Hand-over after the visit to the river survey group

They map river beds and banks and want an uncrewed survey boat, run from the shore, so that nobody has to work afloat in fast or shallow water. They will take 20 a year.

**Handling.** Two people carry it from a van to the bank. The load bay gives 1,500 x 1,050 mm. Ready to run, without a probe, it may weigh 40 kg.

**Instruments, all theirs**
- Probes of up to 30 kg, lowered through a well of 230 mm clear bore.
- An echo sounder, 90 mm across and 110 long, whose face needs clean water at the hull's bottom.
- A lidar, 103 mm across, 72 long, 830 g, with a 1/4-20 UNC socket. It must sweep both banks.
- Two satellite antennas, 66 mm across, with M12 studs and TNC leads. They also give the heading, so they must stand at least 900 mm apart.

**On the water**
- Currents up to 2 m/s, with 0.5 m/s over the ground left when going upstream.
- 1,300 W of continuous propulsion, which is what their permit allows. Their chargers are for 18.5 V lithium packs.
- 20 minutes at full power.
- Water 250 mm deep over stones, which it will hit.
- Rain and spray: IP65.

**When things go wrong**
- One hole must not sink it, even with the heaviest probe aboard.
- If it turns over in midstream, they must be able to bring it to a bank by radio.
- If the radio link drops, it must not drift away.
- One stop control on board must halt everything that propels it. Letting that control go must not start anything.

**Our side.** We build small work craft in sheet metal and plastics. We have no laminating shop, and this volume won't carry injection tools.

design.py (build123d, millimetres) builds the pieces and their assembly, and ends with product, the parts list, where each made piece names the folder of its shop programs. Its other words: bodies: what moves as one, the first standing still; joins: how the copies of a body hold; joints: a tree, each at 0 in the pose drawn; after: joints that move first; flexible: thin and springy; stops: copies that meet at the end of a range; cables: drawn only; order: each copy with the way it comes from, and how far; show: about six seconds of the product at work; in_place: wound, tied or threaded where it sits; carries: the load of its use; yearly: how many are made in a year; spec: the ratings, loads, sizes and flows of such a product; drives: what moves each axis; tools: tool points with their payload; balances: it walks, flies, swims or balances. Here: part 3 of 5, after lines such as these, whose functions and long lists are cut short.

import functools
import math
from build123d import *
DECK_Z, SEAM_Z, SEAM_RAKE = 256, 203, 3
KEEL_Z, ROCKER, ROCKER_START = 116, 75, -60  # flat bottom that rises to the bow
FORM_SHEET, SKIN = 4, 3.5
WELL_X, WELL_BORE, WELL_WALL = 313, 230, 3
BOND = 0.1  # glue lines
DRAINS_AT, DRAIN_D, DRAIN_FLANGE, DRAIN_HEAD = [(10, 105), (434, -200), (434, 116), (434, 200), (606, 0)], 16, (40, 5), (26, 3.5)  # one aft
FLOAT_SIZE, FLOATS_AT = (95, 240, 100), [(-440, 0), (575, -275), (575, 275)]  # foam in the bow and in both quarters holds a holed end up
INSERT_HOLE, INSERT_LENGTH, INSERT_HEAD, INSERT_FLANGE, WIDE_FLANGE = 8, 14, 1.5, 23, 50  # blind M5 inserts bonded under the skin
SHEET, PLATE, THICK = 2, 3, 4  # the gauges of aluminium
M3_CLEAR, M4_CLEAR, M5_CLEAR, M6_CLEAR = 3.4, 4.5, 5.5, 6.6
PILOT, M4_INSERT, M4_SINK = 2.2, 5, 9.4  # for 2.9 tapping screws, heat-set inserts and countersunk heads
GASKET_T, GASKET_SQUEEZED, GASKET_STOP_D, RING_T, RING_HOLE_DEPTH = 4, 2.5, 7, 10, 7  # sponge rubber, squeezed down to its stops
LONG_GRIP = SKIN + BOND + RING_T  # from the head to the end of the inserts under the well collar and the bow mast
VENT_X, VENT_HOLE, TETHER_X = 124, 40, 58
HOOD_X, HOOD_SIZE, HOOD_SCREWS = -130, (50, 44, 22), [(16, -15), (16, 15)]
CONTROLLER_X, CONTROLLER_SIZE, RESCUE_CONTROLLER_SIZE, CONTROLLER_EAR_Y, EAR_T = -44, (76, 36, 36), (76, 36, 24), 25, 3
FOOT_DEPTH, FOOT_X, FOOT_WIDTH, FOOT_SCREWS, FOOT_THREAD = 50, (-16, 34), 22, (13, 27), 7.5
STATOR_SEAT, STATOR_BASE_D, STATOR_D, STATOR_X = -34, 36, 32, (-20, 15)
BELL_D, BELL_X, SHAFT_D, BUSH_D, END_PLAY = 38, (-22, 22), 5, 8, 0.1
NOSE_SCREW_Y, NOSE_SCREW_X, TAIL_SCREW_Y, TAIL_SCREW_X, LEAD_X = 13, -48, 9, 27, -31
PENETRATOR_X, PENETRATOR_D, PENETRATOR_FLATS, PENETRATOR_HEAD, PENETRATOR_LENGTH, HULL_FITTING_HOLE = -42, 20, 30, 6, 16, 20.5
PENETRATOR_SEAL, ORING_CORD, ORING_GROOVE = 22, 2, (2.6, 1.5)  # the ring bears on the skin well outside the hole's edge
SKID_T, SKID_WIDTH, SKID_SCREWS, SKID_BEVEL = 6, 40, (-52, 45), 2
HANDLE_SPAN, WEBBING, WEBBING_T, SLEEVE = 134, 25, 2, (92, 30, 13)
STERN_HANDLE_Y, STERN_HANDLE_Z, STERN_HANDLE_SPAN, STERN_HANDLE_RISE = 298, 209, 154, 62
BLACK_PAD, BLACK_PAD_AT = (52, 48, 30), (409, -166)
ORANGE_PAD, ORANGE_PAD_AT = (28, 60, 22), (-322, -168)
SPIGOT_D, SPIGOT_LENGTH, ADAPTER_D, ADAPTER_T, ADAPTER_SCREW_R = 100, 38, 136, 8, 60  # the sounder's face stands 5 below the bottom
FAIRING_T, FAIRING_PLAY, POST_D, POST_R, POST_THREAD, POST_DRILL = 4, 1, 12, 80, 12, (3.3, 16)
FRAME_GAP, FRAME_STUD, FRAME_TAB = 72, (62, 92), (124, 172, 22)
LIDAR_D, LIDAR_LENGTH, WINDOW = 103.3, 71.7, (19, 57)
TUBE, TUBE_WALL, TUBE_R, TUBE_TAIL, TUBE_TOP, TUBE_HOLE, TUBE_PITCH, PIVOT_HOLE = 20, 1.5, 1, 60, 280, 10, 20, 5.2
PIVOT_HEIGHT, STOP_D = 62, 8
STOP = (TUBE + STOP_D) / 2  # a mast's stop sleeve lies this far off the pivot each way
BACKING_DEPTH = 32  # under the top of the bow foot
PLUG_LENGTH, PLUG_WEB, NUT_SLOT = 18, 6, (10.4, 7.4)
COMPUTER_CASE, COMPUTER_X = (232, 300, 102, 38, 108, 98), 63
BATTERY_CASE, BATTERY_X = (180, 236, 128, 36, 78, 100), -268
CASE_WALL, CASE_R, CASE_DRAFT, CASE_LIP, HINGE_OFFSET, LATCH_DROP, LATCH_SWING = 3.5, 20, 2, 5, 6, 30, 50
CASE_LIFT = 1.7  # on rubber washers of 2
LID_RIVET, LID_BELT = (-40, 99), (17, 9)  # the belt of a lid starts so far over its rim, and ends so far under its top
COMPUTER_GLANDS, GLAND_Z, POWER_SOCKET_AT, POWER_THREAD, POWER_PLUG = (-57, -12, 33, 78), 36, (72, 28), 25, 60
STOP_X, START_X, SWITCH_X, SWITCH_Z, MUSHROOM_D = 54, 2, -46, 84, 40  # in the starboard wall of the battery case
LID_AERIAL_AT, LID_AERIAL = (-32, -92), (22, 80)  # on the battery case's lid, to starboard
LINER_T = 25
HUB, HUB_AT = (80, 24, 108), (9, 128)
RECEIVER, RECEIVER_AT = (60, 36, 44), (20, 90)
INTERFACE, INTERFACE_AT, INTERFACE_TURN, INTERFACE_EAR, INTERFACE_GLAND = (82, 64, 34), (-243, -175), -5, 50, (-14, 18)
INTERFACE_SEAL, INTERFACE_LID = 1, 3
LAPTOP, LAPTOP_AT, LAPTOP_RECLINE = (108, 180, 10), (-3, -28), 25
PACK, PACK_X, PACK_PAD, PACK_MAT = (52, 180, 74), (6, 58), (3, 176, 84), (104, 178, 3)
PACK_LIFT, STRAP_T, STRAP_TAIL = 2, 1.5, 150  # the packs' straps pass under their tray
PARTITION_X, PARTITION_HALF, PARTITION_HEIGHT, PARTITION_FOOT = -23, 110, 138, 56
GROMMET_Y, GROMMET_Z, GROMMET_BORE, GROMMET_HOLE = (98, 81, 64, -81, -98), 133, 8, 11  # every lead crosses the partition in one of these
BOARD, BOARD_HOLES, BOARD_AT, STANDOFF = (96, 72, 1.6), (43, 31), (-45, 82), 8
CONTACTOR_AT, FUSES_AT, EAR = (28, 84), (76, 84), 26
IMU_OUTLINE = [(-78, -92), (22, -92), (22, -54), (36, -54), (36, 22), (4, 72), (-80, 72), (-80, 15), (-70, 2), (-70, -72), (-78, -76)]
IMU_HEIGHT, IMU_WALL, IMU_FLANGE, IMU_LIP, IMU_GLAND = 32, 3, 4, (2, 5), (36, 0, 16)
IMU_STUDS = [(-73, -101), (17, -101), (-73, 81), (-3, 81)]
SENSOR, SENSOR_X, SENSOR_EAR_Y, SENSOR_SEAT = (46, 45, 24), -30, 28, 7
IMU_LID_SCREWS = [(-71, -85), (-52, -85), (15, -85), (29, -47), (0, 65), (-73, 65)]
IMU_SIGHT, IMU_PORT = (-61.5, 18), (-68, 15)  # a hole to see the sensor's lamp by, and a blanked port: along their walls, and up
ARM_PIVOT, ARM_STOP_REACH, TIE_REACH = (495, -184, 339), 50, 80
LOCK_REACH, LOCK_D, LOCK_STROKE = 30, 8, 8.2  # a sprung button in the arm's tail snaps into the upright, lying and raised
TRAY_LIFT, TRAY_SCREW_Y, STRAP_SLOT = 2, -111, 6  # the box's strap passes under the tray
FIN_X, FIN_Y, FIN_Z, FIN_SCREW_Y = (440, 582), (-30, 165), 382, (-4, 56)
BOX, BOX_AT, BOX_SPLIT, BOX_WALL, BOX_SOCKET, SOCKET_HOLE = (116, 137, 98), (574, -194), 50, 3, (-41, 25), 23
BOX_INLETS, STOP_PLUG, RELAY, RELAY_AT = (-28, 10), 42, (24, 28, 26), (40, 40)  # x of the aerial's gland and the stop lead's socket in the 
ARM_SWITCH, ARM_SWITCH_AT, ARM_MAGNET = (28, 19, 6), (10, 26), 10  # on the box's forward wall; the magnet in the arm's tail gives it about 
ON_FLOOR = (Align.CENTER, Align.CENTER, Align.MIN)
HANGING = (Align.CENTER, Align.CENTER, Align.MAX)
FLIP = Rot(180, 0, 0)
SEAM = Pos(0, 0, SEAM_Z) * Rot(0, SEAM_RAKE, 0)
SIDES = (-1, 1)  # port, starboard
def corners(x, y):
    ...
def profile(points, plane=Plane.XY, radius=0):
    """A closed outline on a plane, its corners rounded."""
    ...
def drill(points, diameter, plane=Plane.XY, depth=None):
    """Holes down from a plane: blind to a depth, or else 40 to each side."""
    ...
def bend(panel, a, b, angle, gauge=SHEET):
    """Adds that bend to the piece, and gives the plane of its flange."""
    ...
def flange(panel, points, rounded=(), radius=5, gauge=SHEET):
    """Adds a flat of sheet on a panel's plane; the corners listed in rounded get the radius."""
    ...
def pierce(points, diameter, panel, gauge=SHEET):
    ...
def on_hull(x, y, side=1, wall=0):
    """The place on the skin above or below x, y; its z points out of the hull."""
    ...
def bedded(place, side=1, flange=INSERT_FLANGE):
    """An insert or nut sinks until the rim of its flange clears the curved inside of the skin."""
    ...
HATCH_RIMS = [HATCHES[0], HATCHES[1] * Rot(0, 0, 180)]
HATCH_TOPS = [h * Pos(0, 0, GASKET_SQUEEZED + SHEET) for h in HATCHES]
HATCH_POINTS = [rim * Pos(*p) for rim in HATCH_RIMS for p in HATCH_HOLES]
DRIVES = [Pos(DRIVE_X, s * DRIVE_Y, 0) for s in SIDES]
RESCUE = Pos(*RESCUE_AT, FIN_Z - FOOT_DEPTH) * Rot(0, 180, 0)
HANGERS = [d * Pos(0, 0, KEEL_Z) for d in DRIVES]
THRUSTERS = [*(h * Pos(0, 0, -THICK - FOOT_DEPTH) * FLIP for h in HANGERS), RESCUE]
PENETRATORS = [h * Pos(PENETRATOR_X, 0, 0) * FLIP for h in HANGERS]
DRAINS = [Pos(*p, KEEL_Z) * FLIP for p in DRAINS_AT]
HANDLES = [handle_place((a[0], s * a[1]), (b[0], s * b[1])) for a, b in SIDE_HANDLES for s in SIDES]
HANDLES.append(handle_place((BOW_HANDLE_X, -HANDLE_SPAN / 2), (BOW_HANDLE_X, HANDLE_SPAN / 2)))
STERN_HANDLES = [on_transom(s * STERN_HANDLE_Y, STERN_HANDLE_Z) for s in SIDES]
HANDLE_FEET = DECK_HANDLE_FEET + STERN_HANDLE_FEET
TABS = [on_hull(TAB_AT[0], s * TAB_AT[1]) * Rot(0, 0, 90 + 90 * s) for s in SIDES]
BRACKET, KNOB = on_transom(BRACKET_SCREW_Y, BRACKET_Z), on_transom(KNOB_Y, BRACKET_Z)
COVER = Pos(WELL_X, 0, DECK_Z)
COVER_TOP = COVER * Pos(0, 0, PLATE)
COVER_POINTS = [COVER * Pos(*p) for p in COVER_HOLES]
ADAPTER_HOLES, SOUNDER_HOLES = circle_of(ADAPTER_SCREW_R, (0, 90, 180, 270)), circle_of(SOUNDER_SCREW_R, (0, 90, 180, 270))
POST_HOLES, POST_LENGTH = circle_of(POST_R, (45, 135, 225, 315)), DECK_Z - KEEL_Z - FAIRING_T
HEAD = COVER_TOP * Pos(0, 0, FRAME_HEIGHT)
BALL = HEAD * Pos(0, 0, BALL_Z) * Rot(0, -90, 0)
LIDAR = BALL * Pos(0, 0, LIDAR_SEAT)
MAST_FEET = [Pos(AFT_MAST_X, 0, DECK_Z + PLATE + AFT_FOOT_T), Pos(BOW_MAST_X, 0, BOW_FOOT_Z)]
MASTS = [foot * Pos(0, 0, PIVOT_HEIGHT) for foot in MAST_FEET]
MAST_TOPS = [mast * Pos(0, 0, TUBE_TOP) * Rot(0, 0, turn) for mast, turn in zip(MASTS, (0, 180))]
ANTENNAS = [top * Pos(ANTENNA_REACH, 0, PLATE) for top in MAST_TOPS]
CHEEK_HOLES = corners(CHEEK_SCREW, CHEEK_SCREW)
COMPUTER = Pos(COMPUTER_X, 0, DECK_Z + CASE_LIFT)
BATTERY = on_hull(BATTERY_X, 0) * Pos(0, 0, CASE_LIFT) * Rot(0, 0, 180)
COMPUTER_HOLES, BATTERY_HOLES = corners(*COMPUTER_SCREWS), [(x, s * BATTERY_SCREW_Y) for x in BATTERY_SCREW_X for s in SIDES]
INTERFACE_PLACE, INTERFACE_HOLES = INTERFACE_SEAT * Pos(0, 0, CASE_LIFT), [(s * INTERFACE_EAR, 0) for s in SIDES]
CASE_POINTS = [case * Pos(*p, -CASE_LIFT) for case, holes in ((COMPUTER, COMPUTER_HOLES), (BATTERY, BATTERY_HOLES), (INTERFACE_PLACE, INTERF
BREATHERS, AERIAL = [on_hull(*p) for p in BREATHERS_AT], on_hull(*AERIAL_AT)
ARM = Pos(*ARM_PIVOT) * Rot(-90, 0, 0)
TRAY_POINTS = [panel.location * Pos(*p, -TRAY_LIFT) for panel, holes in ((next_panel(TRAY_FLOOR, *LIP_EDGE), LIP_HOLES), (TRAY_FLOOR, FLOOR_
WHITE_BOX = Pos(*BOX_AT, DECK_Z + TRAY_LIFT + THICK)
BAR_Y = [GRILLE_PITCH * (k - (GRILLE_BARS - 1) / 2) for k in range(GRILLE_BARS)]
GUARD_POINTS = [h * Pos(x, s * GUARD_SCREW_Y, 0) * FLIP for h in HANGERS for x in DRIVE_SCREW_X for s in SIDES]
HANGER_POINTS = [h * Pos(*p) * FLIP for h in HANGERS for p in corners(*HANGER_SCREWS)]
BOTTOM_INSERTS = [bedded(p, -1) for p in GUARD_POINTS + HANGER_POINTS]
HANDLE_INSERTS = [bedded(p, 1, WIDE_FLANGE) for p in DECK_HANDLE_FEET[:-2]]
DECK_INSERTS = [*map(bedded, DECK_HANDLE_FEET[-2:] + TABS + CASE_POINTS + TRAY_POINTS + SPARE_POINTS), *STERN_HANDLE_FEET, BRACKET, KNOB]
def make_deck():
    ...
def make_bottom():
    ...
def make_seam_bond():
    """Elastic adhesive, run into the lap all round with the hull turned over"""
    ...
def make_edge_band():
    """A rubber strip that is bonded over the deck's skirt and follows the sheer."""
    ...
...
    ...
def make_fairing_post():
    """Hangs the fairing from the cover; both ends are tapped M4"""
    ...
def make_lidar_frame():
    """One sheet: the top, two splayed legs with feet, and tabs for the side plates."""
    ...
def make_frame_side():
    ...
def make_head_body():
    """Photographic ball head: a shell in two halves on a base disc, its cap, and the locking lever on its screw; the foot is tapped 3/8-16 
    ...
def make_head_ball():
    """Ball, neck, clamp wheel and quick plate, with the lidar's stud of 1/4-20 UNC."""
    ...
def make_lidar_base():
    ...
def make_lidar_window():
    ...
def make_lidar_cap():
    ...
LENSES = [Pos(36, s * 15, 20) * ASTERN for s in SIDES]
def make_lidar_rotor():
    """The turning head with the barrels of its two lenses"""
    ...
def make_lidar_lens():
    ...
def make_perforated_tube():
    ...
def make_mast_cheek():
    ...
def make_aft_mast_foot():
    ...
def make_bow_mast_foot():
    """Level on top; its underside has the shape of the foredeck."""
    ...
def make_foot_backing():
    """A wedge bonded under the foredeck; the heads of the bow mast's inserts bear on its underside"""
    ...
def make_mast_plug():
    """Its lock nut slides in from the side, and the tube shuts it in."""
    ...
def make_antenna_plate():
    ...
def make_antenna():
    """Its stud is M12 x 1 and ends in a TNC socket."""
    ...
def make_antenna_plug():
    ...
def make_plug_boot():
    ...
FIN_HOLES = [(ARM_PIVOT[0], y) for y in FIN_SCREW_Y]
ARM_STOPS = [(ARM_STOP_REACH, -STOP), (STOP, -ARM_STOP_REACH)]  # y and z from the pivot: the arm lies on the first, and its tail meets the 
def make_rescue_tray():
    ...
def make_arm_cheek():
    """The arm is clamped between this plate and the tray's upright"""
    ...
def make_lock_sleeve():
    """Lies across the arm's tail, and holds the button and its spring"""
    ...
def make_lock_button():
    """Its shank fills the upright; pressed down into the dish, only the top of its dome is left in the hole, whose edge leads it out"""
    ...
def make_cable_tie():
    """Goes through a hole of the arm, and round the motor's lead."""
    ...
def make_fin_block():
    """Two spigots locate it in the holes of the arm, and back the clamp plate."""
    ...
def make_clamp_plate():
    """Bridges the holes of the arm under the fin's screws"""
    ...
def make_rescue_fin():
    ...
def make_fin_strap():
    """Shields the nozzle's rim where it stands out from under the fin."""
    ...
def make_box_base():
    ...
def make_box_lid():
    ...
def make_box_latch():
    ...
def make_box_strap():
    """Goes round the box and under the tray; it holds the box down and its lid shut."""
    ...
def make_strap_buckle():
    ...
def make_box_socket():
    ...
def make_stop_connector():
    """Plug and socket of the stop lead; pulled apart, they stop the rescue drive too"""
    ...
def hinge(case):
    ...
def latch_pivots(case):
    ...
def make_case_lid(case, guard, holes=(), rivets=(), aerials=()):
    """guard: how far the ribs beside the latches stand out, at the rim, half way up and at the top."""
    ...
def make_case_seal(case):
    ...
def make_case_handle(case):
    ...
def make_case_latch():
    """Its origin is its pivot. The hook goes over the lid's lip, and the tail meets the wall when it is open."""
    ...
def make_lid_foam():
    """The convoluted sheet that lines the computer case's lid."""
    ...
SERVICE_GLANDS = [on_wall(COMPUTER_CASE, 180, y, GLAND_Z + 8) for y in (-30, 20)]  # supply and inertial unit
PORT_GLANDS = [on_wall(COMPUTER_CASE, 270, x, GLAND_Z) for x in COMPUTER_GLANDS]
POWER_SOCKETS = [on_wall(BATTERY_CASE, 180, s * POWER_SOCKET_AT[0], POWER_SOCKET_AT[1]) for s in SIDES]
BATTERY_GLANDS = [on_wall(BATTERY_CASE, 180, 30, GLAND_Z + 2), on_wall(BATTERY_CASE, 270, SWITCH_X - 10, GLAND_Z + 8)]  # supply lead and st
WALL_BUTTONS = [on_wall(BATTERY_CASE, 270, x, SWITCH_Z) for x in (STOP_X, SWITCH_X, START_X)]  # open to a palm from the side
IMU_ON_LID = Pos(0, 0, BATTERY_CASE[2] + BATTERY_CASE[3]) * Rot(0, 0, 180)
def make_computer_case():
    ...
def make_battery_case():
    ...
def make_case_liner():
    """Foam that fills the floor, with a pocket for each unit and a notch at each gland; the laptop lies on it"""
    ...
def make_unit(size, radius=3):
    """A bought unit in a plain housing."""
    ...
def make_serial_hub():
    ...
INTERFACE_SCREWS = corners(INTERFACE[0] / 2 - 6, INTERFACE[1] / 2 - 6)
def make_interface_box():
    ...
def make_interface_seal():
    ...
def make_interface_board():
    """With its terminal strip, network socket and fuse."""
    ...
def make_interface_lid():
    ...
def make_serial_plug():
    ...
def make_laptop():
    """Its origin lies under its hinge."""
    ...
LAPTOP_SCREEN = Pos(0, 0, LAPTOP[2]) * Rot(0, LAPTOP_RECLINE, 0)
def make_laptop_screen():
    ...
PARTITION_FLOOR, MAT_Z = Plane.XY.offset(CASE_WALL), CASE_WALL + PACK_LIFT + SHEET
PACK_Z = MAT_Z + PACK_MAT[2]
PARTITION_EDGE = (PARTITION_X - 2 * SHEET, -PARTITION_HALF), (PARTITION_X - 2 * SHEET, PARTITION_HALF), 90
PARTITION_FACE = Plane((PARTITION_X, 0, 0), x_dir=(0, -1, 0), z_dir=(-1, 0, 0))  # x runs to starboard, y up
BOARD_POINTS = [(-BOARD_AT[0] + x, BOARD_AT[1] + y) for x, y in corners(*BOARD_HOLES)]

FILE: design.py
EAR_POINTS = [(-y, z + s * EAR) for y, z in (CONTACTOR_AT, FUSES_AT) for s in SIDES]
GROMMET_POINTS = [(-y, GROMMET_Z) for y in GROMMET_Y]


def make_partition():
    """Keeps the packs in their half of the case, and carries the switchgear."""
    heel, half = PARTITION_X - 2 * SHEET, PARTITION_HALF
    with BuildPart() as partition:
        flange(PARTITION_FLOOR, [(heel, -half), (heel, half), (heel - PARTITION_FOOT, half), (heel - PARTITION_FOOT, -half)], (2, 3), 14)
        pierce(BATTERY_HOLES[:2], M5_CLEAR + 0.5, PARTITION_FLOOR)
        wall = bend(PARTITION_FLOOR, *PARTITION_EDGE)
        flange(wall, [(-half, 0), (half, 0), (half, PARTITION_HEIGHT), (-half, PARTITION_HEIGHT)], (2, 3), 10)
        pierce(BOARD_POINTS + EAR_POINTS, 4.2, PARTITION_FACE)  # clinch standoffs M3
        pierce(GROMMET_POINTS, GROMMET_HOLE, PARTITION_FACE)
    return partition.part


def make_grommet():
    lip = GROMMET_HOLE + 4
    return make_stepped([(lip, -2, 0), (GROMMET_HOLE, 0, SHEET), (lip, SHEET, SHEET + 2)], GROMMET_BORE)


def make_pack_pad():
    return make_block(PACK_PAD)


def make_pack_mat():
    """Keeps the packs' soft wrap off the tray."""
    return make_block(PACK_MAT)


def make_pack_tray():
    """The case's forward screws hold it to the deck, and the packs are strapped down on it."""
    fore, aft, half = PACK_X[1] + PACK[0] / 2, PACK_X[0] - PACK[0] / 2, PARTITION_HALF
    with BuildPart() as tray:
        flange(Plane.XY, [(aft, -half), (fore, -half), (fore, half), (aft, half)], (0, 1, 2, 3), 14)
        pierce(BATTERY_HOLES[2:], M5_CLEAR + 0.5, Plane.XY)
        with BuildSketch():
            with Locations(*[(x, s * (PACK[1] / 2 + 2)) for x in PACK_X for s in SIDES]):
                SlotCenterToCenter(WEBBING + 1, 4)
        extrude(amount=SHEET, mode=Mode.SUBTRACT)
    return tray.part


def make_pack_strap():
    """Goes over a pack and under the tray, a loop of 525; its tail is pulled back through the buckle on top, where a hand reaches it."""
    below = PACK_MAT[2] + SHEET
    with BuildPart() as strap:
        with BuildSketch(Plane.YZ):
            with Locations((0, (PACK[2] - below) / 2)):
                RectangleRounded(PACK[1] + 2 * STRAP_T, PACK[2] + below + 2 * STRAP_T, STRAP_T)
                Rectangle(PACK[1], PACK[2] + below, mode=Mode.SUBTRACT)
        extrude(amount=WEBBING / 2, both=True)
        with Locations((0, 0, PACK[2] + STRAP_T)):
            Box(WEBBING, STRAP_TAIL, STRAP_T, align=ON_FLOOR)
            with Locations((0, STRAP_TAIL / 2)):
                Box(WEBBING + 6, 12, 4, align=ON_FLOOR)
    return strap.part


def make_power_board():
    with BuildPart() as board:
        with BuildSketch():
            RectangleRounded(BOARD[0], BOARD[1], 3)
        extrude(amount=BOARD[2])
        drill(corners(*BOARD_HOLES), 3.2)
    return board.part


def make_switchgear(width, height):
    """A contactor or fuse block on a foot with two ears, with its terminal studs on top."""
    with BuildPart() as unit:
        with BuildSketch():
            RectangleRounded(width, 2 * EAR + 10, 4)
        extrude(amount=EAR_T)
        with BuildSketch():
            RectangleRounded(width, 2 * EAR - 12, 4)
        extrude(amount=height)
        with Locations(*[(x, y, height) for x, y in corners(width / 4, 11)]):
            Cylinder(4, 4, align=ON_FLOOR)
        drill([(0, -EAR), (0, EAR)], M3_CLEAR)
    return unit.part


def make_stop_button():
    with BuildPart() as button:
        revolve(profile([(0, -22), (7, -22), (7, -10), (8, -10), (8, 0), (11, 0), (11, 5), (6, 5), (6, 11), (MUSHROOM_D / 2, 11), (MUSHROOM_D / 2, 16), (12, 20), (0, 21)], Plane.XZ))
    return button.part


def make_main_switch():
    with BuildPart() as switch:
        revolve(profile([(0, -22), (7, -22), (7, -10), (8, -10), (8, 0), (11, 0), (11, 2), (9, 3.5), (6.5, 3.5), (6.5, 6), (0, 6)], Plane.XZ))
    return switch.part


def make_control_aerial():
    """Holds the aerials of the command and telemetry links 300 over the water, clear of the packs and the partition."""
    across_foot, height = LID_AERIAL
    with BuildPart() as aerial:
        Cone(across_foot / 2, across_foot / 2 - 3, height, align=ON_FLOOR)
        fillet(aerial.edges().sort_by(Axis.Z)[-1], 5)
        Cylinder(6, 10, align=HANGING)
    return aerial.part


# ---- Inertial unit

SENSOR_HOLES = [(SENSOR_X, s * SENSOR_EAR_Y) for s in SIDES]


def imu_outline(z=0, grow=0):
    with BuildSketch(Plane.XY.offset(z)) as sketch:
        add(profile(IMU_OUTLINE))
        if grow:
            offset(amount=grow, kind=Kind.INTERSECTION)
        fillet(sketch.vertices(), 2)
    return sketch.sketch

def make_inertial_box():
    """It shields a sealed sensor, and drains at its lowest wall."""
    with BuildPart() as box:
        extrude(imu_outline(), IMU_HEIGHT, dir=(0, 0, 1))
        loft([imu_outline(IMU_HEIGHT - sum(IMU_LIP)), imu_outline(IMU_HEIGHT - IMU_LIP[1], IMU_LIP[0]), imu_outline(IMU_HEIGHT, IMU_LIP[0])], ruled=True)
        with Locations(*IMU_LID_SCREWS):
            Cylinder(8.5, IMU_HEIGHT, align=ON_FLOOR)  # pillars
        for left, right in (IMU_STUDS[:2], IMU_STUDS[2:]):
            with BuildSketch():
                with Locations(((left[0] + right[0]) / 2, left[1] - math.copysign(6, left[1]))):
                    RectangleRounded(right[0] - left[0] + 16, 28, 7)
            extrude(amount=IMU_FLANGE)
        extrude(imu_outline(IMU_FLANGE, -IMU_WALL), IMU_HEIGHT, dir=(0, 0, 1), mode=Mode.SUBTRACT)
        with Locations(*IMU_LID_SCREWS):
            Cylinder(5, IMU_HEIGHT, align=ON_FLOOR)
        drill(IMU_LID_SCREWS, PILOT, Plane.XY.offset(IMU_HEIGHT), 10)
        with Locations((SENSOR_X, 0)):
            Box(SENSOR[0], 2 * SENSOR_EAR_Y + 12, SENSOR_SEAT, align=ON_FLOOR)
        drill(SENSOR_HOLES, PILOT)
        with Locations((IMU_GLAND[0], -30, IMU_FLANGE)):
            Box(3 * IMU_WALL, 3, 4, align=ON_FLOOR, mode=Mode.SUBTRACT)  # drain
        drill(IMU_STUDS, M5_CLEAR)
        drill([IMU_SIGHT], 7, Plane.XZ.offset(IMU_LIP[0] - IMU_OUTLINE[0][1]), IMU_LIP[0] + IMU_WALL + 3)
        with BuildSketch(Plane.YZ.offset(IMU_OUTLINE[1][0])):
            with Locations(IMU_PORT):
                RectangleRounded(14, 14, 4)
        extrude(amount=-1, mode=Mode.SUBTRACT)
        drill([IMU_GLAND[1:]], 12.4, Plane.YZ.offset(IMU_GLAND[0]), IMU_WALL)
    return box.part


def make_inertial_sensor():
    with BuildPart() as sensor:
        with Locations((SENSOR_X, 0)):
            add(make_unit(SENSOR))
        with BuildSketch():
            with Locations((SENSOR_X, 0)):
                RectangleRounded(20, 2 * SENSOR_EAR_Y + 10, 4)
        extrude(amount=EAR_T)
        drill(SENSOR_HOLES, M3_CLEAR)
    return sensor.part


def make_inertial_lid():
    with BuildPart() as lid:
        extrude(imu_outline(), SHEET, dir=(0, 0, 1))
        drill(IMU_LID_SCREWS, M3_CLEAR)
    return lid.part


# ---- Standard parts


@functools.cache
def make_screw(head, d, length):
    """ISO 7380 button, ISO 4762 cap, ISO 10642 countersunk, ISO 4017 hexagon, or a pan head for tapping."""
    across_head, height = {"button": (1.9 * d, 0.55 * d), "cap": (1.5 * d + 1, d), "sunk": (2.24 * d, 0), "hexagon": (1.6 * d, 0.7 * d), "pan": (5.5, 2.4)}[head]
    with BuildPart() as screw:
        Cylinder(d / 2, length, align=HANGING)
        if head == "hexagon":
            with BuildSketch():
                RegularPolygon(across_head / 2, 6, major_radius=False)
            extrude(amount=height)
        elif head == "sunk":
            Cone(d / 2, across_head / 2, 0.62 * d, align=HANGING)
        else:
            Cylinder(across_head / 2, height, align=ON_FLOOR)
            fillet(screw.edges().sort_by(Axis.Z)[-1], 0.3 if head == "cap" else 0.85 * height)
        if head != "hexagon":
            with BuildSketch(Plane.XY.offset(height)):
                RegularPolygon(0.33 * d, 6, major_radius=False)
            extrude(amount=-0.4 * d, mode=Mode.SUBTRACT)
    return screw.part


@functools.cache
def make_nut(d, flats, height):
    with BuildPart() as nut:
        with BuildSketch():
            RegularPolygon(flats / 2, 6, major_radius=False)
            Circle(d / 2, mode=Mode.SUBTRACT)
        extrude(amount=height)
    return nut.part


def make_wing_nut():
    with BuildPart() as nut:
        Cone(5, 4, 6.5, align=ON_FLOOR)
        extrude(profile([(4, 2.4), (12.5, 11.5), (8.5, 13), (3, 6.5), (-3, 6.5), (-8.5, 13), (-12.5, 11.5), (-4, 2.4)], Plane.XZ), 1, both=True)
        drill([(0, 0)], 5)
    return nut.part


def make_stepped(steps, bore=0):
    """A small turned standard part from its steps: diameter, from z, to z."""
    with BuildPart() as part:
        for diameter, low, high in steps:
            with Locations((0, 0, low)):
                Cylinder(diameter / 2, high - low, align=ON_FLOOR)
        if bore:
            drill([(0, 0)], bore)
    return part.part


def make_gland(d):
    height, cap = 13 + 0.75 * d, 0.56 * (d + 3)
    with BuildPart() as gland:
        revolve(profile([(0, -8), (d / 2, -8), (d / 2, 5.5), (cap, 5.5), (cap, height - 5.5), (0.4 * (d + 3), height), (0, height)], Plane.XZ))
        with BuildSketch():
            RegularPolygon((d + 3) / 2, 6, major_radius=False)
        extrude(amount=3.5)
        drill([(0, 0)], 0.55 * d)
    return gland.part


def make_power_connector():
    radius = POWER_THREAD / 2
    with BuildPart() as connector:
        revolve(profile([(0, -22), (10.5, -22), (10.5, -11), (radius, -11), (radius, 0), (17, 0), (17, 4), (14, 4), (14, 8), (16, 8), (16, 26), (14, 28), (14, 46), (11, 48),
                         (9, POWER_PLUG), (0, POWER_PLUG)], Plane.XZ))
    return connector.part


def make_elbow_connector():
    """Its outlet turns toward +y."""
    with BuildPart() as elbow:
        Cylinder(8, 8, align=HANGING)
        with BuildSketch():
            RegularPolygon(11, 6, major_radius=False)
        extrude(amount=5)
        Cylinder(10, 17, align=ON_FLOOR)
        with Locations((0, 0, 17)):
            Sphere(10.5)
        revolve(profile([(0, 0), (9, 0), (9, 14), (10, 14), (10, 28), (6, 40), (0, 40)], Plane.XY.offset(17)), Axis((0, 0, 17), (0, 1, 0)))
    return elbow.part


# ---- Places of the copies


def lifted(places, z):
    return [place * Pos(0, 0, z) for place in places]


def under(places, z):
    """The same places z lower, facing the other way."""
    return [place * Pos(0, 0, -z) * FLIP for place in places]


def spread(places, points, z=0, turn=Location()):
    return [place * Pos(*p, z) * turn for place in places for p in points]


WASHER_T, WIDE_WASHER_T, WAVE_GAP, RUBBER_T, HEAD_SUNK = 1, 1.2, 0.5, 2, 0.22
FLOATS = under([on_hull(*p, -1, SKIN) for p in FLOATS_AT], BOND)
DRAIN_PLUGS, DECK_NUTS = lifted(DRAINS, DRAIN_FLANGE[1]), under([*map(bedded, BREATHERS), AERIAL], SKIN + BOND / 2)
VENTS = spread(HATCH_TOPS, [(VENT_X, 0)])
HOODS = spread(HATCH_TOPS, [(HOOD_X, 0)])
TETHER_FEET = spread(HATCH_TOPS, [(TETHER_X, 0)])
CONTROLLERS, CONTROLLER_POINTS = spread(HATCH_TOPS, [(CONTROLLER_X, 0)], -SHEET), spread(HATCH_TOPS, CONTROLLER_STUDS)
MOTOR_PLUGS = [controller * MOTOR_OUTLET for controller in CONTROLLERS]
THRUSTER_FEET = spread(THRUSTERS, [(x, 0) for x in FOOT_SCREWS], -FOOT_DEPTH, FLIP)
NOSE_SCREWS = spread(THRUSTERS, [(NOSE_SCREW_X, s * NOSE_SCREW_Y) for s in SIDES], 0, AHEAD)
TAIL_SCREWS = spread(THRUSTERS, [(TAIL_SCREW_X, s * TAIL_SCREW_Y) for s in SIDES], 0, ASTERN)
BUSHES = [t * Pos(x, 0, 0) * way for t in THRUSTERS for x, way in ((STATOR_SEAT, AHEAD), (STATOR_X[1], ASTERN))]
COLLARS = spread(THRUSTERS, [(STATOR_SEAT - 1 - END_PLAY, 0)], 0, AHEAD)
SKID_POINTS, SKID_NUTS = spread(DRIVES, [(x, 0) for x in SKID_SCREWS], HEAD_SUNK, FLIP), spread(DRIVES, [(x, 0) for x in SKID_SCREWS], SKID_T + PLATE)
BARS = [drive * Plane.XZ.offset(-y - SHEET / 2).location for drive in DRIVES for y in BAR_Y]
FAIRING = Pos(WELL_X, 0, KEEL_Z)
ADAPTER_POINTS = spread([COVER_TOP], ADAPTER_HOLES, ADAPTER_T) + spread([COVER_TOP], SOUNDER_HOLES, ADAPTER_T - SPIGOT_LENGTH)
FRAME_SIDES = [COVER_TOP * Rot(0, 0, turn) * SIDE_PANEL.location for turn in (0, 180)]
FRAME_POINTS = [COVER_TOP * p for p in SIDE_POINTS]
CHEEKS = [foot * Rot(0, 0, turn) for foot in MAST_FEET for turn in (0, 180)]
CHEEK_FACE, UPRIGHT_FACE = TUBE / 2 + PLATE, TUBE / 2 + THICK
PIVOTS = [*MASTS, Pos(*ARM_PIVOT)]
STOPS = [mast * Pos(0, STOP, -STOP) for mast in MASTS] + [PIVOTS[2] * Pos(0, *p) for p in ARM_STOPS]
PIVOT_HEADS = spread(PIVOTS, [(CHEEK_FACE, 0)], 0, ASTERN)
PIVOT_WASHERS = spread(MASTS, [(-CHEEK_FACE, 0)], 0, AHEAD) + spread(PIVOTS[2:], [(-UPRIGHT_FACE, 0)], 0, AHEAD)
STOP_HEADS = spread(STOPS[:2], [(-CHEEK_FACE, 0)], 0, AHEAD) + spread(STOPS[2:], [(CHEEK_FACE, 0)], 0, ASTERN)
STOP_NUTS = spread(STOPS[:2], [(CHEEK_FACE, 0)], 0, ASTERN) + spread(STOPS[2:], [(-UPRIGHT_FACE, 0)], 0, AHEAD)
CLAMP_PLATE = Pos(0, 0, ARM_PIVOT[2] - TUBE / 2 - PLATE)
LOCK = ARM * Pos(-TUBE / 2, 0, -LOCK_REACH) * AHEAD
COMPUTER_LID = COMPUTER * hinge(COMPUTER_CASE) * Rot(0, -COMPUTER_CASE[5], 0) * hinge(COMPUTER_CASE).inverse()
LATCHES = [COMPUTER * p * Rot(0, LATCH_SWING, 0) for p in latch_pivots(COMPUTER_CASE)] + [BATTERY * p for p in latch_pivots(BATTERY_CASE)]
CASE_WASHERS, PACK_WASHERS = lifted(CASE_POINTS[:4], CASE_LIFT + CASE_WALL), lifted(CASE_POINTS[6:8], CASE_LIFT + CASE_WALL)
CASE_SCREWS = lifted(CASE_WASHERS, WIDE_WASHER_T) + lifted(CASE_POINTS[4:6], CASE_LIFT + CASE_WALL + SHEET) + lifted(PACK_WASHERS, PACK_LIFT + SHEET)
PACKS = [BATTERY * Pos(x, 0, PACK_Z) for x in PACK_X]
COMPUTER_FLOOR = COMPUTER * Pos(0, 0, CASE_WALL)
LAPTOP_PLACE = COMPUTER_FLOOR * Pos(*LAPTOP_AT, LINER_T)
SERIAL_PLUGS = [COMPUTER_FLOOR * Pos(HUB_AT[0] + HUB[0] / 2, HUB_AT[1], z) for z in (52, 88)]
PANEL = BATTERY * PARTITION_FACE.location
BOARD_PLACE = PANEL * Pos(-BOARD_AT[0], BOARD_AT[1], STANDOFF)
SWITCHGEAR = [PANEL * Pos(-y, z, STANDOFF) for y, z in (CONTACTOR_AT, FUSES_AT)]
PANEL_SCREWS = spread([PANEL], BOARD_POINTS, STANDOFF + BOARD[2]) + spread([PANEL], EAR_POINTS, STANDOFF + EAR_T)
AUTOPILOT, RADIO = (BATTERY * Pos(PARTITION_X - 30, y, CASE_WALL + SHEET) for y in (-5, -70))
IMU, CONTROL_AERIAL = BATTERY * IMU_ON_LID, BATTERY * Pos(*LID_AERIAL_AT, sum(BATTERY_CASE[2:4]))
BUTTON, SWITCH, STARTER = BUTTONS = [BATTERY * p for p in WALL_BUTTONS]
IMU_POINTS = spread([IMU], IMU_STUDS)
LARGE_GLANDS, POWER_CONNECTORS = [COMPUTER * p for p in PORT_GLANDS[1:]], [BATTERY * p for p in POWER_SOCKETS]
ELBOW = COMPUTER * PORT_GLANDS[0] * Rot(0, 0, 165)
BOX_GLAND, STOP_SOCKET = (WHITE_BOX * Pos(x, BOX[1] / 2 - 2, BOX_SOCKET[1]) * Rot(-90, 0, 0) for x in BOX_INLETS)
SMALL_GLANDS = [*[COMPUTER * p for p in SERVICE_GLANDS], *[BATTERY * p for p in BATTERY_GLANDS], IMU * Pos(*IMU_GLAND) * ASTERN, BOX_GLAND]
SOCKET = WHITE_BOX * Pos(2 - BOX[0] / 2, *BOX_SOCKET) * AHEAD
LARGE_NUTS = under([*LARGE_GLANDS, ELBOW, *BUTTONS], CASE_WALL) + under([SOCKET], BOX_WALL)
SMALL_NUTS = under(SMALL_GLANDS[:4], CASE_WALL) + under(SMALL_GLANDS[4:5], IMU_WALL) + under([BOX_GLAND, STOP_SOCKET], BOX_WALL) + under([CONTROL_AERIAL], CASE_WALL)
POWER_NUTS, PENETRATOR_NUTS = under(POWER_CONNECTORS, CASE_WALL), under(PENETRATORS, SKIN)
INTERFACE_TOP = INTERFACE_PLACE * Pos(0, 0, INTERFACE[2] + INTERFACE_SEAL)
BOX_FLOOR = WHITE_BOX * Pos(0, 0, BOX_WALL)
RESCUE_CONTROLLER = BOX_FLOOR * Pos(29, -16, RESCUE_CONTROLLER_SIZE[1] / 2) * Rot(0, -90, 0) * Rot(0, 0, 90)
RESCUE_RADIO = BOX_FLOOR * Pos(-36, -4, 0)
ARM_SWITCH_PLACE = BOX_FLOOR * Pos(BOX_WALL + 2 - BOX[0] / 2, *ARM_SWITCH_AT) * ASTERN

if __name__ == "__main__":
    hull_insert, wide_insert, stringer, girder, buoyancy_block = make_hull_insert(), make_hull_insert(WIDE_FLANGE), make_stringer(), make_girder(), make_buoyancy_block()
    well_bond, breather, penetrator, penetrator_seal = make_well_bond(), make_breather(), make_penetrator(), make_o_ring(PENETRATOR_SEAL)
    drain_socket, drain_plug, drain_seal, deck_nut, long_insert = make_drain_socket(), make_drain_plug(), make_o_ring(DRAIN_D), make_deck_nut(), make_hull_insert(grip=LONG_GRIP)
    hanger, bar, grommet, push_button = make_thruster_hanger(), make_grille_bar(), make_grommet(), make_main_switch()
    motor_plug, post, pack_strap = make_motor_plug(), make_fairing_post(), make_pack_strap()
    hatch_ring, hatch_gasket, hatch_plate, hood = make_hatch_ring(), make_hatch_gasket(), make_hatch_plate(), make_cable_hood()
    vent_neck, vent_cap, tether, controller = make_vent_neck(), make_vent_cap(), make_cap_tether(), make_motor_controller()
    nozzle, nose_cone, right_propeller, stator, rotor, bush = make_nozzle(), make_nose_cone(), make_right_propeller(), make_motor_stator(), make_motor_rotor(), make_motor_bush()
    guard, grille, skid, collar = make_stone_guard(), make_grille(), make_skid(), make_ring(SHAFT_D, 11, 6)
    webbing, stern_webbing, sleeve, tab, lashing = make_handle_webbing(), make_stern_webbing(), make_handle_sleeve(), make_strap_tab(), make_lashing_strap()
    frame_side, tube, cheek, mast_plug, antenna_plate = make_frame_side(), make_perforated_tube(), make_mast_cheek(), make_mast_plug(), make_antenna_plate()
    lens, antenna, antenna_plug, boot, wing_nut = make_lidar_lens(), make_antenna(), make_antenna_plug(), make_plug_boot(), make_wing_nut()
    power_connector, latch, serial_plug, pack, radio = make_power_connector(), make_case_latch(), make_serial_plug(), make_unit(PACK), make_unit((22, 36, 10))
    washer, wave_washer, wide_washer, rubber_washer = make_ring(5.3, 10, WASHER_T), make_ring(5.3, 10, WAVE_GAP), make_ring(5.3, 15, WIDE_WASHER_T), make_ring(5.5, 24, RUBBER_T)
    sealing_face, small_wave_washer, thick_washer = make_ring(5, 15, RUBBER_T), make_ring(4.3, 9, WAVE_GAP), make_ring(5.3, 15, TRAY_LIFT)
    potting, gasket_stop, stop_sleeve = make_potting(), make_ring(4.3, GASKET_STOP_D, GASKET_SQUEEZED), make_ring(5.2, STOP_D, TUBE)
    insert_m4, thumb_nut = make_stepped([(5, -6, 0)], 4), make_stepped([(8, 0, 5.2), (16, 5.2, 9.2)], 4)
    clinch_m4, clinch_m5 = make_stepped([(5.4, -0.9, 0), (7.9, 0, 2)], 4), make_stepped([(6.4, -0.9, 0), (8.7, 0, 2)], 5)
    frame_stud, foot_stud, short_stud = make_stepped([(4, 0, 16)]), make_stepped([(5, 0, 25)]), make_stepped([(4, 0, 12)])
    panel_standoff, fin_standoff, large_gland, small_gland = make_ring(3, 4.2, STANDOFF), make_ring(6, 8.7, 20), make_gland(16), make_gland(12)
    assembly = Compound(children=[
        SEAM * make_bottom(),  # Bottom-1
        SEAM * make_deck(),  # Deck-1
        SEAM * make_seam_bond(),  # Seam bond-1
        SEAM * make_edge_band(),  # Edge band-1
        Pos(WELL_X, 0, KEEL_Z + BOND) * make_well_tube(),  # Well tube-1
        Pos(WELL_X, 0, KEEL_Z + SKIN + BOND) * make_well_ring(),  # Well ring-1
        COVER * Pos(0, 0, -SKIN - BOND) * make_well_collar(),  # Well collar-1
        *[place * long_insert for place in COVER_POINTS],  # Collar insert
        *[place * stringer for place in STRINGERS],  # Stringer
        BULKHEADS[0] * make_watertight_bulkhead(),  # Watertight bulkhead-1
        BULKHEADS[1] * make_bulkhead(),  # Bulkhead-1
        *[place * girder for place in GIRDERS],  # Girder
        Location() * make_bead(-1),  # Bottom bead-1
        Location() * make_bead(1),  # Deck bead-1
        *[Pos(WELL_X, 0, z) * well_bond for z in (KEEL_Z + BOND, DECK_Z - BOND - RING_T - SKIN)],  # Well bond
        *[place * buoyancy_block for place in FLOATS],  # Buoyancy block
        *[place * hull_insert for place in BOTTOM_INSERTS],  # Bottom insert
        *[place * hull_insert for place in DECK_INSERTS],  # Deck insert
        *[place * wide_insert for place in HANDLE_INSERTS],  # Handle insert
        *[place * breather for place in BREATHERS],  # Breather
        AERIAL * make_aerial(),  # Rescue aerial-1
        *[place * deck_nut for place in DECK_NUTS],  # Deck nut
        *[place * drain_socket for place in DRAINS],  # Drain socket
        *[place * drain_plug for place in DRAIN_PLUGS],  # Drain plug
        *[place * drain_seal for place in lifted(DRAIN_PLUGS, ORING_GROOVE[1] / 2)],  # Drain seal
        *[place * penetrator for place in PENETRATORS],  # Penetrator
        *[place * penetrator_seal for place in lifted(PENETRATORS, ORING_GROOVE[1] / 2)],  # Penetrator seal
        *[place * make_nut(PENETRATOR_D, 27, 6) for place in PENETRATOR_NUTS],  # Penetrator nut
        *[place * hatch_ring for place in lifted(HATCH_RIMS, -SKIN - BOND)],  # Hatch ring
        *[place * insert_m4 for place in lifted(HATCH_POINTS, -SKIN - BOND)],  # Ring insert
        *[place * hatch_gasket for place in lifted(HATCH_RIMS, (GASKET_SQUEEZED - GASKET_T) / 2)],  # Hatch gasket
        *[place * gasket_stop for place in HATCH_POINTS],  # Gasket stop
        HATCH_TOPS[0] * Pos(0, 0, -SHEET) * hatch_plate,  # Hatch plate-1
        HATCH_TOPS[1] * FLIP * hatch_plate,  # Hatch plate-2
        *[place * make_screw("button", 4, 14) for place in lifted(HATCH_POINTS, GASKET_SQUEEZED + SHEET)],  # Hatch screw
        *[place * hood for place in HOODS],  # Cable hood
        *[place * potting for place in HOODS],  # Potting
        *[place * make_screw("pan", 2.9, 9.5) for place in spread(HOODS, HOOD_SCREWS, -SHEET, FLIP)],  # Hood screw
        *[place * vent_neck for place in VENTS],  # Vent neck
        *[place * vent_cap for place in VENTS],  # Vent cap
        *[place * tether for place in VENTS],  # Cap tether
        *[place * make_screw("button", 4, 8) for place in lifted(VENTS, 20)],  # Cap screw
        *[place * make_screw("button", 4, 12) for place in lifted(TETHER_FEET, 2)],  # Tether screw
        *[place * make_nut(4, 7, 5) for place in under(TETHER_FEET, SHEET)],  # Tether nut
        *[place * controller for place in CONTROLLERS],  # Motor controller
        *[place * short_stud for place in under(CONTROLLER_POINTS, 0)],  # Controller stud
        *[place * make_nut(4, 7, 5) for place in under(CONTROLLER_POINTS, SHEET + EAR_T)],  # Controller nut
        *[place * motor_plug for place in MOTOR_PLUGS],  # Motor plug
        *[place * nozzle for place in THRUSTERS[:2]],  # Nozzle
        RESCUE * make_rescue_nozzle(),  # Rescue nozzle-1
        *[place * nose_cone for place in THRUSTERS],  # Nose cone
        *[place * make_screw("cap", 3, 20) for place in NOSE_SCREWS],  # Nose screw
        *[place * stator for place in THRUSTERS],  # Motor stator
        *[place * bush for place in BUSHES],  # Motor bush
        *[place * rotor for place in THRUSTERS],  # Motor rotor
        *[place * collar for place in COLLARS],  # Shaft collar
        THRUSTERS[0] * make_left_propeller(),  # Left propeller-1
        *[place * right_propeller for place in THRUSTERS[1:]],  # Right propeller
        *[place * make_screw("cap", 3, 10) for place in TAIL_SCREWS],  # Propeller screw
        *[place * hanger for place in HANGERS],  # Thruster hanger
        *[place * make_screw("sunk", 4, 10) for place in lifted(THRUSTER_FEET[:4], THICK - HEAD_SUNK)],  # Thruster screw
        *[place * make_screw("button", 5, 12) for place in lifted(HANGER_POINTS, THICK)],  # Hanger screw
        *[place * guard for place in DRIVES],  # Stone guard
        *[place * grille for place in DRIVES],  # Grille
        *[place * bar for place in BARS],  # Grille bar
        *[place * skid for place in DRIVES],  # Skid
        *[place * make_screw("sunk", 4, 16) for place in SKID_POINTS],  # Skid screw
        *[place * make_nut(4, 7, 5) for place in SKID_NUTS],  # Skid nut
        *[place * make_screw("button", 5, 12) for place in lifted(GUARD_POINTS, PLATE)],  # Guard screw
        *[place * webbing for place in HANDLES],  # Handle webbing
        *[place * stern_webbing for place in STERN_HANDLES],  # Stern handle webbing
        *[place * sleeve for place in lifted(HANDLES, SLEEVE[2] + 3)],  # Handle sleeve
        *[place * sleeve for place in spread(STERN_HANDLES, [(0, STERN_HANDLE_RISE)], SLEEVE[1] / 2, Rot(-90, 0, 0))],  # Stern handle sleeve
        *[place * wide_washer for place in lifted(HANDLE_FEET, WEBBING_T)],  # Handle washer
        *[place * make_screw("button", 5, 12) for place in lifted(HANDLE_FEET, WEBBING_T + WIDE_WASHER_T)],  # Handle screw
        *[place * washer for place in TABS],  # Tab washer
        *[place * tab for place in lifted(TABS, WASHER_T)],  # Strap tab
        *[place * lashing for place in lifted(TABS, WASHER_T)],  # Lashing strap
        *[place * make_screw("button", 5, 12) for place in lifted(TABS, WASHER_T + SHEET)],  # Tab screw
        Pos(*BLACK_PAD_AT, DECK_Z) * make_black_pad(),  # Black pad-1
        on_hull(*ORANGE_PAD_AT) * make_orange_pad(),  # Orange pad-1
        BRACKET * make_transom_bracket(),  # Transom bracket-1
        BRACKET * Pos(0, 0, SHEET) * make_screw("button", 5, 12),  # Bracket screw-1
        KNOB * Pos(0, 0, SHEET) * make_star_knob(),  # Star knob-1
        COVER * make_well_cover(),  # Well cover-1

        *[place * make_screw("button", 5, 12) for place in lifted(COVER_POINTS, PLATE)],  # Cover screw
        *[place * clinch_m5 for place in spread([COVER], ADAPTER_HOLES, 0, FLIP)],  # Cover nut
        *[place * frame_stud for place in spread([COVER], corners(*FRAME_STUD))],  # Frame stud
        *[place * foot_stud for place in spread([COVER], AFT_FOOT_STUDS)],  # Foot stud
        *[place * short_stud for place in spread([COVER_TOP], POST_HOLES, 0, FLIP)],  # Post stud
        *[place * post for place in spread([FAIRING], POST_HOLES, FAIRING_T)],  # Fairing post
        FAIRING * make_well_fairing(),  # Well fairing-1
        *[place * make_screw("button", 4, 14) for place in spread([FAIRING], POST_HOLES, 0, FLIP)],  # Fairing screw
        COVER_TOP * make_probe_adapter(),  # Probe adapter-1
        *[place * wave_washer for place in ADAPTER_POINTS],  # Spring washer
        *[place * make_screw("button", 5, 16) for place in lifted(ADAPTER_POINTS[:4], WAVE_GAP)],  # Adapter screw
        COVER_TOP * Pos(0, 0, -SPIGOT_LENGTH) * make_sounder(),  # Echo sounder-1
        *[place * make_screw("button", 5, 16) for place in lifted(ADAPTER_POINTS[4:], WAVE_GAP)],  # Sounder screw
        COVER_TOP * make_lidar_frame(),  # Lidar frame-1
        *[place * small_wave_washer for place in spread([COVER_TOP], corners(*FRAME_STUD), SHEET)],  # Thumb washer
        *[place * thumb_nut for place in spread([COVER_TOP], corners(*FRAME_STUD), SHEET + WAVE_GAP)],  # Thumb nut
        *[place * frame_side for place in FRAME_SIDES],  # Frame side
        *[place * clinch_m4 for place in under(FRAME_POINTS, SHEET)],  # Frame nut
        *[place * make_screw("button", 4, 8) for place in lifted(FRAME_POINTS, SHEET)],  # Frame screw with thread lock
        HEAD * make_head_body(),  # Ball head-1
        HEAD * Pos(0, 0, -SHEET) * FLIP * make_screw("button", 9.525, 12),  # Head screw-1
        BALL * make_head_ball(),  # Head ball-1
        LIDAR * make_lidar_base(),  # Lidar base-1
        LIDAR * Pos(0, 0, WINDOW[0]) * make_lidar_rotor(),  # Lidar rotor-1
        *[LIDAR * Pos(0, 0, WINDOW[0]) * place * lens for place in LENSES],  # Lidar lens
        LIDAR * Pos(0, 0, WINDOW[0]) * make_lidar_window(),  # Lidar window-1
        LIDAR * Pos(0, 0, WINDOW[1]) * make_lidar_cap(),  # Lidar cap-1
        MAST_FEET[0] * make_aft_mast_foot(),  # Aft mast foot-1
        MAST_FEET[1] * make_bow_mast_foot(),  # Bow mast foot-1
        MAST_FEET[1] * make_foot_backing(),  # Foot backing-1
        *[place * long_insert for place in spread(MAST_FEET[1:], CHEEK_HOLES, LONG_GRIP - BACKING_DEPTH)],  # Backing insert
        *[place * cheek for place in CHEEKS],  # Mast cheek
        *[place * make_nut(5, 8, 6.2) for place in spread(MAST_FEET[:1], CHEEK_HOLES, PLATE)],  # Foot nut
        *[place * make_screw("cap", 5, 30) for place in spread(MAST_FEET[1:], CHEEK_HOLES, PLATE)],  # Foot screw
        *[place * tube for place in (*MASTS, ARM)],  # Perforated tube
        *[place * make_screw("hexagon", 5, 35) for place in PIVOT_HEADS],  # Pivot bolt
        *[place * washer for place in PIVOT_WASHERS],  # Pivot washer
        *[place * wing_nut for place in lifted(PIVOT_WASHERS, WASHER_T)],  # Wing nut
        *[place * stop_sleeve for place in spread(STOPS, [(-TUBE / 2, 0)], 0, ASTERN)],  # Stop sleeve
        *[place * make_screw("button", 5, 35) for place in STOP_HEADS],  # Stop bolt
        *[place * make_nut(5, 8, 6.2) for place in STOP_NUTS],  # Stop nut
        *[place * mast_plug for place in MAST_TOPS],  # Mast plug
        *[place * make_nut(6, 10, 7) for place in under(MAST_TOPS, PLUG_WEB)],  # Plug nut
        *[place * antenna_plate for place in MAST_TOPS],  # Antenna plate
        *[place * make_screw("cap", 6, 20) for place in lifted(MAST_TOPS, PLATE)],  # Masthead screw
        *[place * antenna for place in ANTENNAS],  # Antenna
        *[place * make_nut(12, 18, 6) for place in under(ANTENNAS, PLATE)],  # Antenna nut
        *[place * antenna_plug for place in ANTENNAS],  # Antenna plug
        *[place * boot for place in ANTENNAS],  # Plug boot
        *[place * rubber_washer for place in lifted(CASE_POINTS, (CASE_LIFT - RUBBER_T) / 2)],  # Rubber washer
        COMPUTER * make_computer_case(),  # Computer case-1
        COMPUTER_LID * make_case_lid(COMPUTER_CASE, (18, 23, 12)),  # Computer lid-1
        COMPUTER_LID * make_case_seal(COMPUTER_CASE),  # Computer lid seal-1
        COMPUTER_LID * make_lid_foam(),  # Lid foam-1
        COMPUTER * make_case_handle(COMPUTER_CASE),  # Computer case handle-1
        *[place * latch for place in LATCHES[:2]],  # Computer latch
        BATTERY * make_battery_case(),  # Battery case-1
        BATTERY * make_case_lid(BATTERY_CASE, (11, 4, -7), [(-x, -y) for x, y in IMU_STUDS], [LID_RIVET], [LID_AERIAL_AT]),  # Battery lid-1
        CONTROL_AERIAL * make_control_aerial(),  # Control aerial-1
        BATTERY * Pos(*LID_RIVET, sum(BATTERY_CASE[2:4])) * make_screw("button", 4, 2),  # Battery lid screw-1
        BATTERY * make_case_seal(BATTERY_CASE),  # Battery lid seal-1
        BATTERY * make_case_handle(BATTERY_CASE),  # Battery case handle-1
        *[place * latch for place in LATCHES[2:]],  # Battery latch
        *[place * wide_washer for place in CASE_WASHERS],  # Case washer
        *[place * make_screw("button", 5, 16) for place in CASE_SCREWS],  # Case screw
        *[place * large_gland for place in LARGE_GLANDS],  # Large gland
        ELBOW * make_elbow_connector(),  # Elbow connector-1
        *[place * power_connector for place in POWER_CONNECTORS],  # Power connector
        *[place * small_gland for place in SMALL_GLANDS],  # Small gland
        *[place * make_nut(POWER_THREAD, 32, 6) for place in POWER_NUTS],  # Power lock nut
        *[place * make_nut(16, 20, 4) for place in LARGE_NUTS],  # Large lock nut
        *[place * make_nut(12, 17, 4) for place in SMALL_NUTS],  # Small lock nut
        COMPUTER_FLOOR * make_case_liner(),  # Case liner-1
        COMPUTER_FLOOR * Pos(*HUB_AT) * make_serial_hub(),  # Serial hub-1
        *[place * serial_plug for place in SERIAL_PLUGS],  # Serial plug
        COMPUTER_FLOOR * Pos(*RECEIVER_AT) * make_unit(RECEIVER),  # Satellite receiver-1
        INTERFACE_PLACE * make_interface_box(),  # Interface box-1
        INTERFACE_PLACE * Pos(0, 0, 8) * make_interface_board(),  # Interface board-1
        INTERFACE_TOP * Pos(0, 0, -INTERFACE_SEAL / 2) * make_interface_seal(),  # Interface lid seal-1
        INTERFACE_TOP * make_interface_lid(),  # Interface lid-1
        *[place * make_screw("button", 3, 10) for place in spread([INTERFACE_TOP], INTERFACE_SCREWS, INTERFACE_LID)],  # Interface lid screw
        *[place * make_screw("button", 5, 16) for place in lifted(CASE_POINTS[8:], CASE_LIFT + EAR_T)],  # Interface screw
        LAPTOP_PLACE * make_laptop(),  # Laptop-1
        LAPTOP_PLACE * LAPTOP_SCREEN * make_laptop_screen(),  # Laptop screen-1
        BATTERY * make_partition(),  # Partition-1
        *[place * panel_standoff for place in spread([PANEL], BOARD_POINTS + EAR_POINTS)],  # Panel standoff
        *[place * grommet for place in spread([PANEL], GROMMET_POINTS)],  # Grommet
        BOARD_PLACE * make_power_board(),  # Power board-1
        SWITCHGEAR[0] * make_switchgear(36, 30),  # Contactor-1
        SWITCHGEAR[1] * make_switchgear(34, 16),  # Fuse block-1
        *[place * make_screw("button", 3, 8) for place in PANEL_SCREWS],  # Panel screw
        AUTOPILOT * make_unit((44, 80, 16)),  # Autopilot-1
        *[place * radio for place in (RADIO, RESCUE_RADIO)],  # Radio receiver
        BATTERY * Pos(PARTITION_X + PACK_PAD[0] / 2, 0, CASE_WALL + 2 * SHEET) * make_pack_pad(),  # Pack pad-1
        *[place * thick_washer for place in PACK_WASHERS],  # Pack washer
        BATTERY * Pos(0, 0, MAT_Z - SHEET) * make_pack_tray(),  # Pack tray-1
        BATTERY * Pos(sum(PACK_X) / 2, 0, MAT_Z) * make_pack_mat(),  # Pack mat-1
        *[place * pack for place in PACKS],  # Battery pack
        *[place * pack_strap for place in PACKS],  # Pack strap
        BUTTON * make_stop_button(),  # Stop button-1
        SWITCH * push_button,  # Main switch-1
        STARTER * push_button,  # Start button-1
        IMU * make_inertial_box(),  # Inertial box-1
        IMU * Pos(0, 0, IMU_HEIGHT) * make_inertial_lid(),  # Inertial lid-1
        IMU * Pos(0, 0, SENSOR_SEAT) * make_inertial_sensor(),  # Inertial sensor-1
        *[place * make_screw("pan", 2.9, 9.5) for place in spread([IMU], SENSOR_HOLES, SENSOR_SEAT + EAR_T)],  # Sensor screw
        *[place * make_screw("pan", 2.9, 9.5) for place in spread([IMU], IMU_LID_SCREWS, IMU_HEIGHT + SHEET)],  # Lid screw
        *[place * sealing_face for place in under(IMU_POINTS, CASE_WALL + (CASE_LIFT - RUBBER_T) / 2)],  # Sealing face
        *[place * wide_washer for place in under(IMU_POINTS, CASE_WALL + CASE_LIFT)],  # Sealing washer
        *[place * make_screw("hexagon", 5, 30) for place in under(IMU_POINTS, CASE_WALL + CASE_LIFT + WIDE_WASHER_T)],  # Box bolt
        *[place * washer for place in lifted(IMU_POINTS, IMU_FLANGE)],  # Box washer
        *[place * make_nut(5, 8, 6.2) for place in lifted(IMU_POINTS, IMU_FLANGE + WASHER_T)],  # Box nut
        Location() * make_rescue_tray(),  # Rescue tray-1
        *[place * thick_washer for place in TRAY_POINTS],  # Tray washer
        *[place * make_screw("button", 5, 16) for place in lifted(TRAY_POINTS, TRAY_LIFT + THICK)],  # Tray screw
        PIVOTS[2] * Plane.YZ.offset(TUBE / 2).location * make_arm_cheek(),  # Arm cheek-1
        LOCK * make_lock_sleeve(),  # Lock sleeve-1
        LOCK * make_lock_button(),  # Lock button-1
        ARM * Pos(0, 0, TIE_REACH) * make_cable_tie(),  # Cable tie-1
        ARM * Pos(TUBE / 2 - TUBE_WALL - ARM_MAGNET / 2, 0, 1 - TUBE_TAIL) * make_block(3 * [ARM_MAGNET]),  # Arm magnet-1
        Location() * make_fin_block(),  # Fin block-1
        Location() * make_rescue_fin(),  # Rescue fin-1
        Location() * make_fin_strap(),  # Fin strap-1
        *[place * fin_standoff for place in spread([Location()], FIN_HOLES, FIN_Z + SHEET, FLIP)],  # Fin standoff
        CLAMP_PLATE * make_clamp_plate(),  # Clamp plate-1
        *[place * make_screw("button", 6, 45) for place in spread([CLAMP_PLATE], FIN_HOLES, 0, FLIP)],  # Fin screw
        *[place * make_screw("button", 4, 10) for place in lifted(THRUSTER_FEET[4:], 2 * SHEET)],  # Strap screw
        WHITE_BOX * make_box_base(),  # Rescue box-1
        WHITE_BOX * make_box_lid(),  # Rescue box lid-1
        WHITE_BOX * make_box_latch(),  # Rescue box latch-1
        WHITE_BOX * make_box_strap(),  # Box strap-1
        WHITE_BOX * make_strap_buckle(),  # Strap buckle-1
        SOCKET * make_box_socket(),  # Rescue connector-1
        STOP_SOCKET * make_stop_connector(),  # Stop connector-1
        BOX_FLOOR * Pos(*RELAY_AT) * make_unit(RELAY),  # Rescue relay-1
        BOX_FLOOR * Pos(4, -9, 0) * make_unit((44, 104, 34)),  # Rescue battery-1
        RESCUE_CONTROLLER * make_rescue_controller(),  # Rescue controller-1
        ARM_SWITCH_PLACE * make_unit(ARM_SWITCH),  # Arm switch-1
    ])


# ---- Product

UP, DOWN, FORE, AFT = [0, 0, 1], [0, 0, -1], [-1, 0, 0], [1, 0, 0]
ORANGE, CASE_ORANGE, BLACK, WHITE, BLUE = "#f87a14 plastic", "#fa5228 plastic", "#17181a plastic", "#f2f2ee plastic", "#1f5cc8 plastic"
ALUMINIUM = "aluminium 5052-H32"


def made(name, material, finish="aluminium"):
    return {name: {"folder": name.lower().replace(" ", "_"), "material": material, "finish": finish}}


def bought(name, what, material, finish, grams=None, threads=None):
    piece = {"bought": what, "material": material, "finish": finish, "grams": grams, "threads": threads}
    return {name: {key: value for key, value in piece.items() if value}}


def stainless(standard, *names):
    return {name: {"bought": standard, "material": "stainless steel 316", "finish": "stainless steel"} for name in names}


def thread(d, pitch, start, end, male=False):
    return {"male": male, "d": d, "pitch": pitch, "from": list(start), "to": list(end)}


def copies(name, *numbers):
    return [f"{name}-{k}" for k in numbers]


def first(name, count):
    return copies(name, *range(1, count + 1))


def pair(name, k):
    """The two copies that belong to the k-th unit."""
    return copies(name, 2 * k - 1, 2 * k)


def at(place, x=0, y=0, z=0):
    return [round(v, 2) for v in (place * Pos(x, y, z)).position]


def way(place, x=0, y=0, z=1):
    return [round(v, 4) for v in (place * Pos(x, y, z)).position - place.position]


def put(names, direction=UP, travel=150):
    return [{"put": names.split(", ") if isinstance(names, str) else names, "from": direction, "travel": travel}]


def start(names):
    return [{"put": names.split(", ")}]


def fit(name, places, number=1, travel=50, sign=1, then=None):
    """Each copy comes in along its own axis; then: the move that brings it there."""
    steps = []
    for k, place in enumerate(places, number):
        move = {"path": [way(place, z=sign * travel), then]} if then else {"from": way(place, z=sign), "travel": travel}
        if steps and not then and steps[-1]["from"] == move["from"]:
            steps[-1]["put"].append(f"{name}-{k}")
        else:
            steps.append({"put": [f"{name}-{k}"], **move})
    return steps


def group(name, *steps):
    return [{"group": name, "steps": sum(steps, [])}]


def wound(names):
    return [{"put": names.split(", "), "in_place": "wound"}]


def poured(names):
    return [{"put": names.split(", "), "in_place": "poured"}]


def joined(names, other, how):
    return [[name, other, how] for name in names]


NOZZLES = ["Nozzle-1", "Nozzle-2", "Rescue nozzle-1"]
PROPELLERS = ["Left propeller-1", "Right propeller-1", "Right propeller-2"]
SHAFTS = ["port propeller", "starboard propeller", "rescue propeller"]
# 0.034 N m an ampere: 1.2 N m is 21 kPa in the air gap, and takes 35 A and 17.4 V at 3600 rpm
THRUSTER = "ducted thruster 97 with left and right propeller 76 and potted lead; flooded brushless motor 3235, 280 Kv, 7 to 21 V, 645 W, on polymer plain bearings"
ADHESIVE, SNAP_BUTTON = "gap-filling methacrylate adhesive", "sprung snap button 8 in a sleeve 10 x 20, stainless"
PENETRATOR, DRAIN = "potted cable penetrator M20 x 1.5 for a lead of 11, anodised, IP68", "drain plug M16 x 1.5 with bond-on socket"
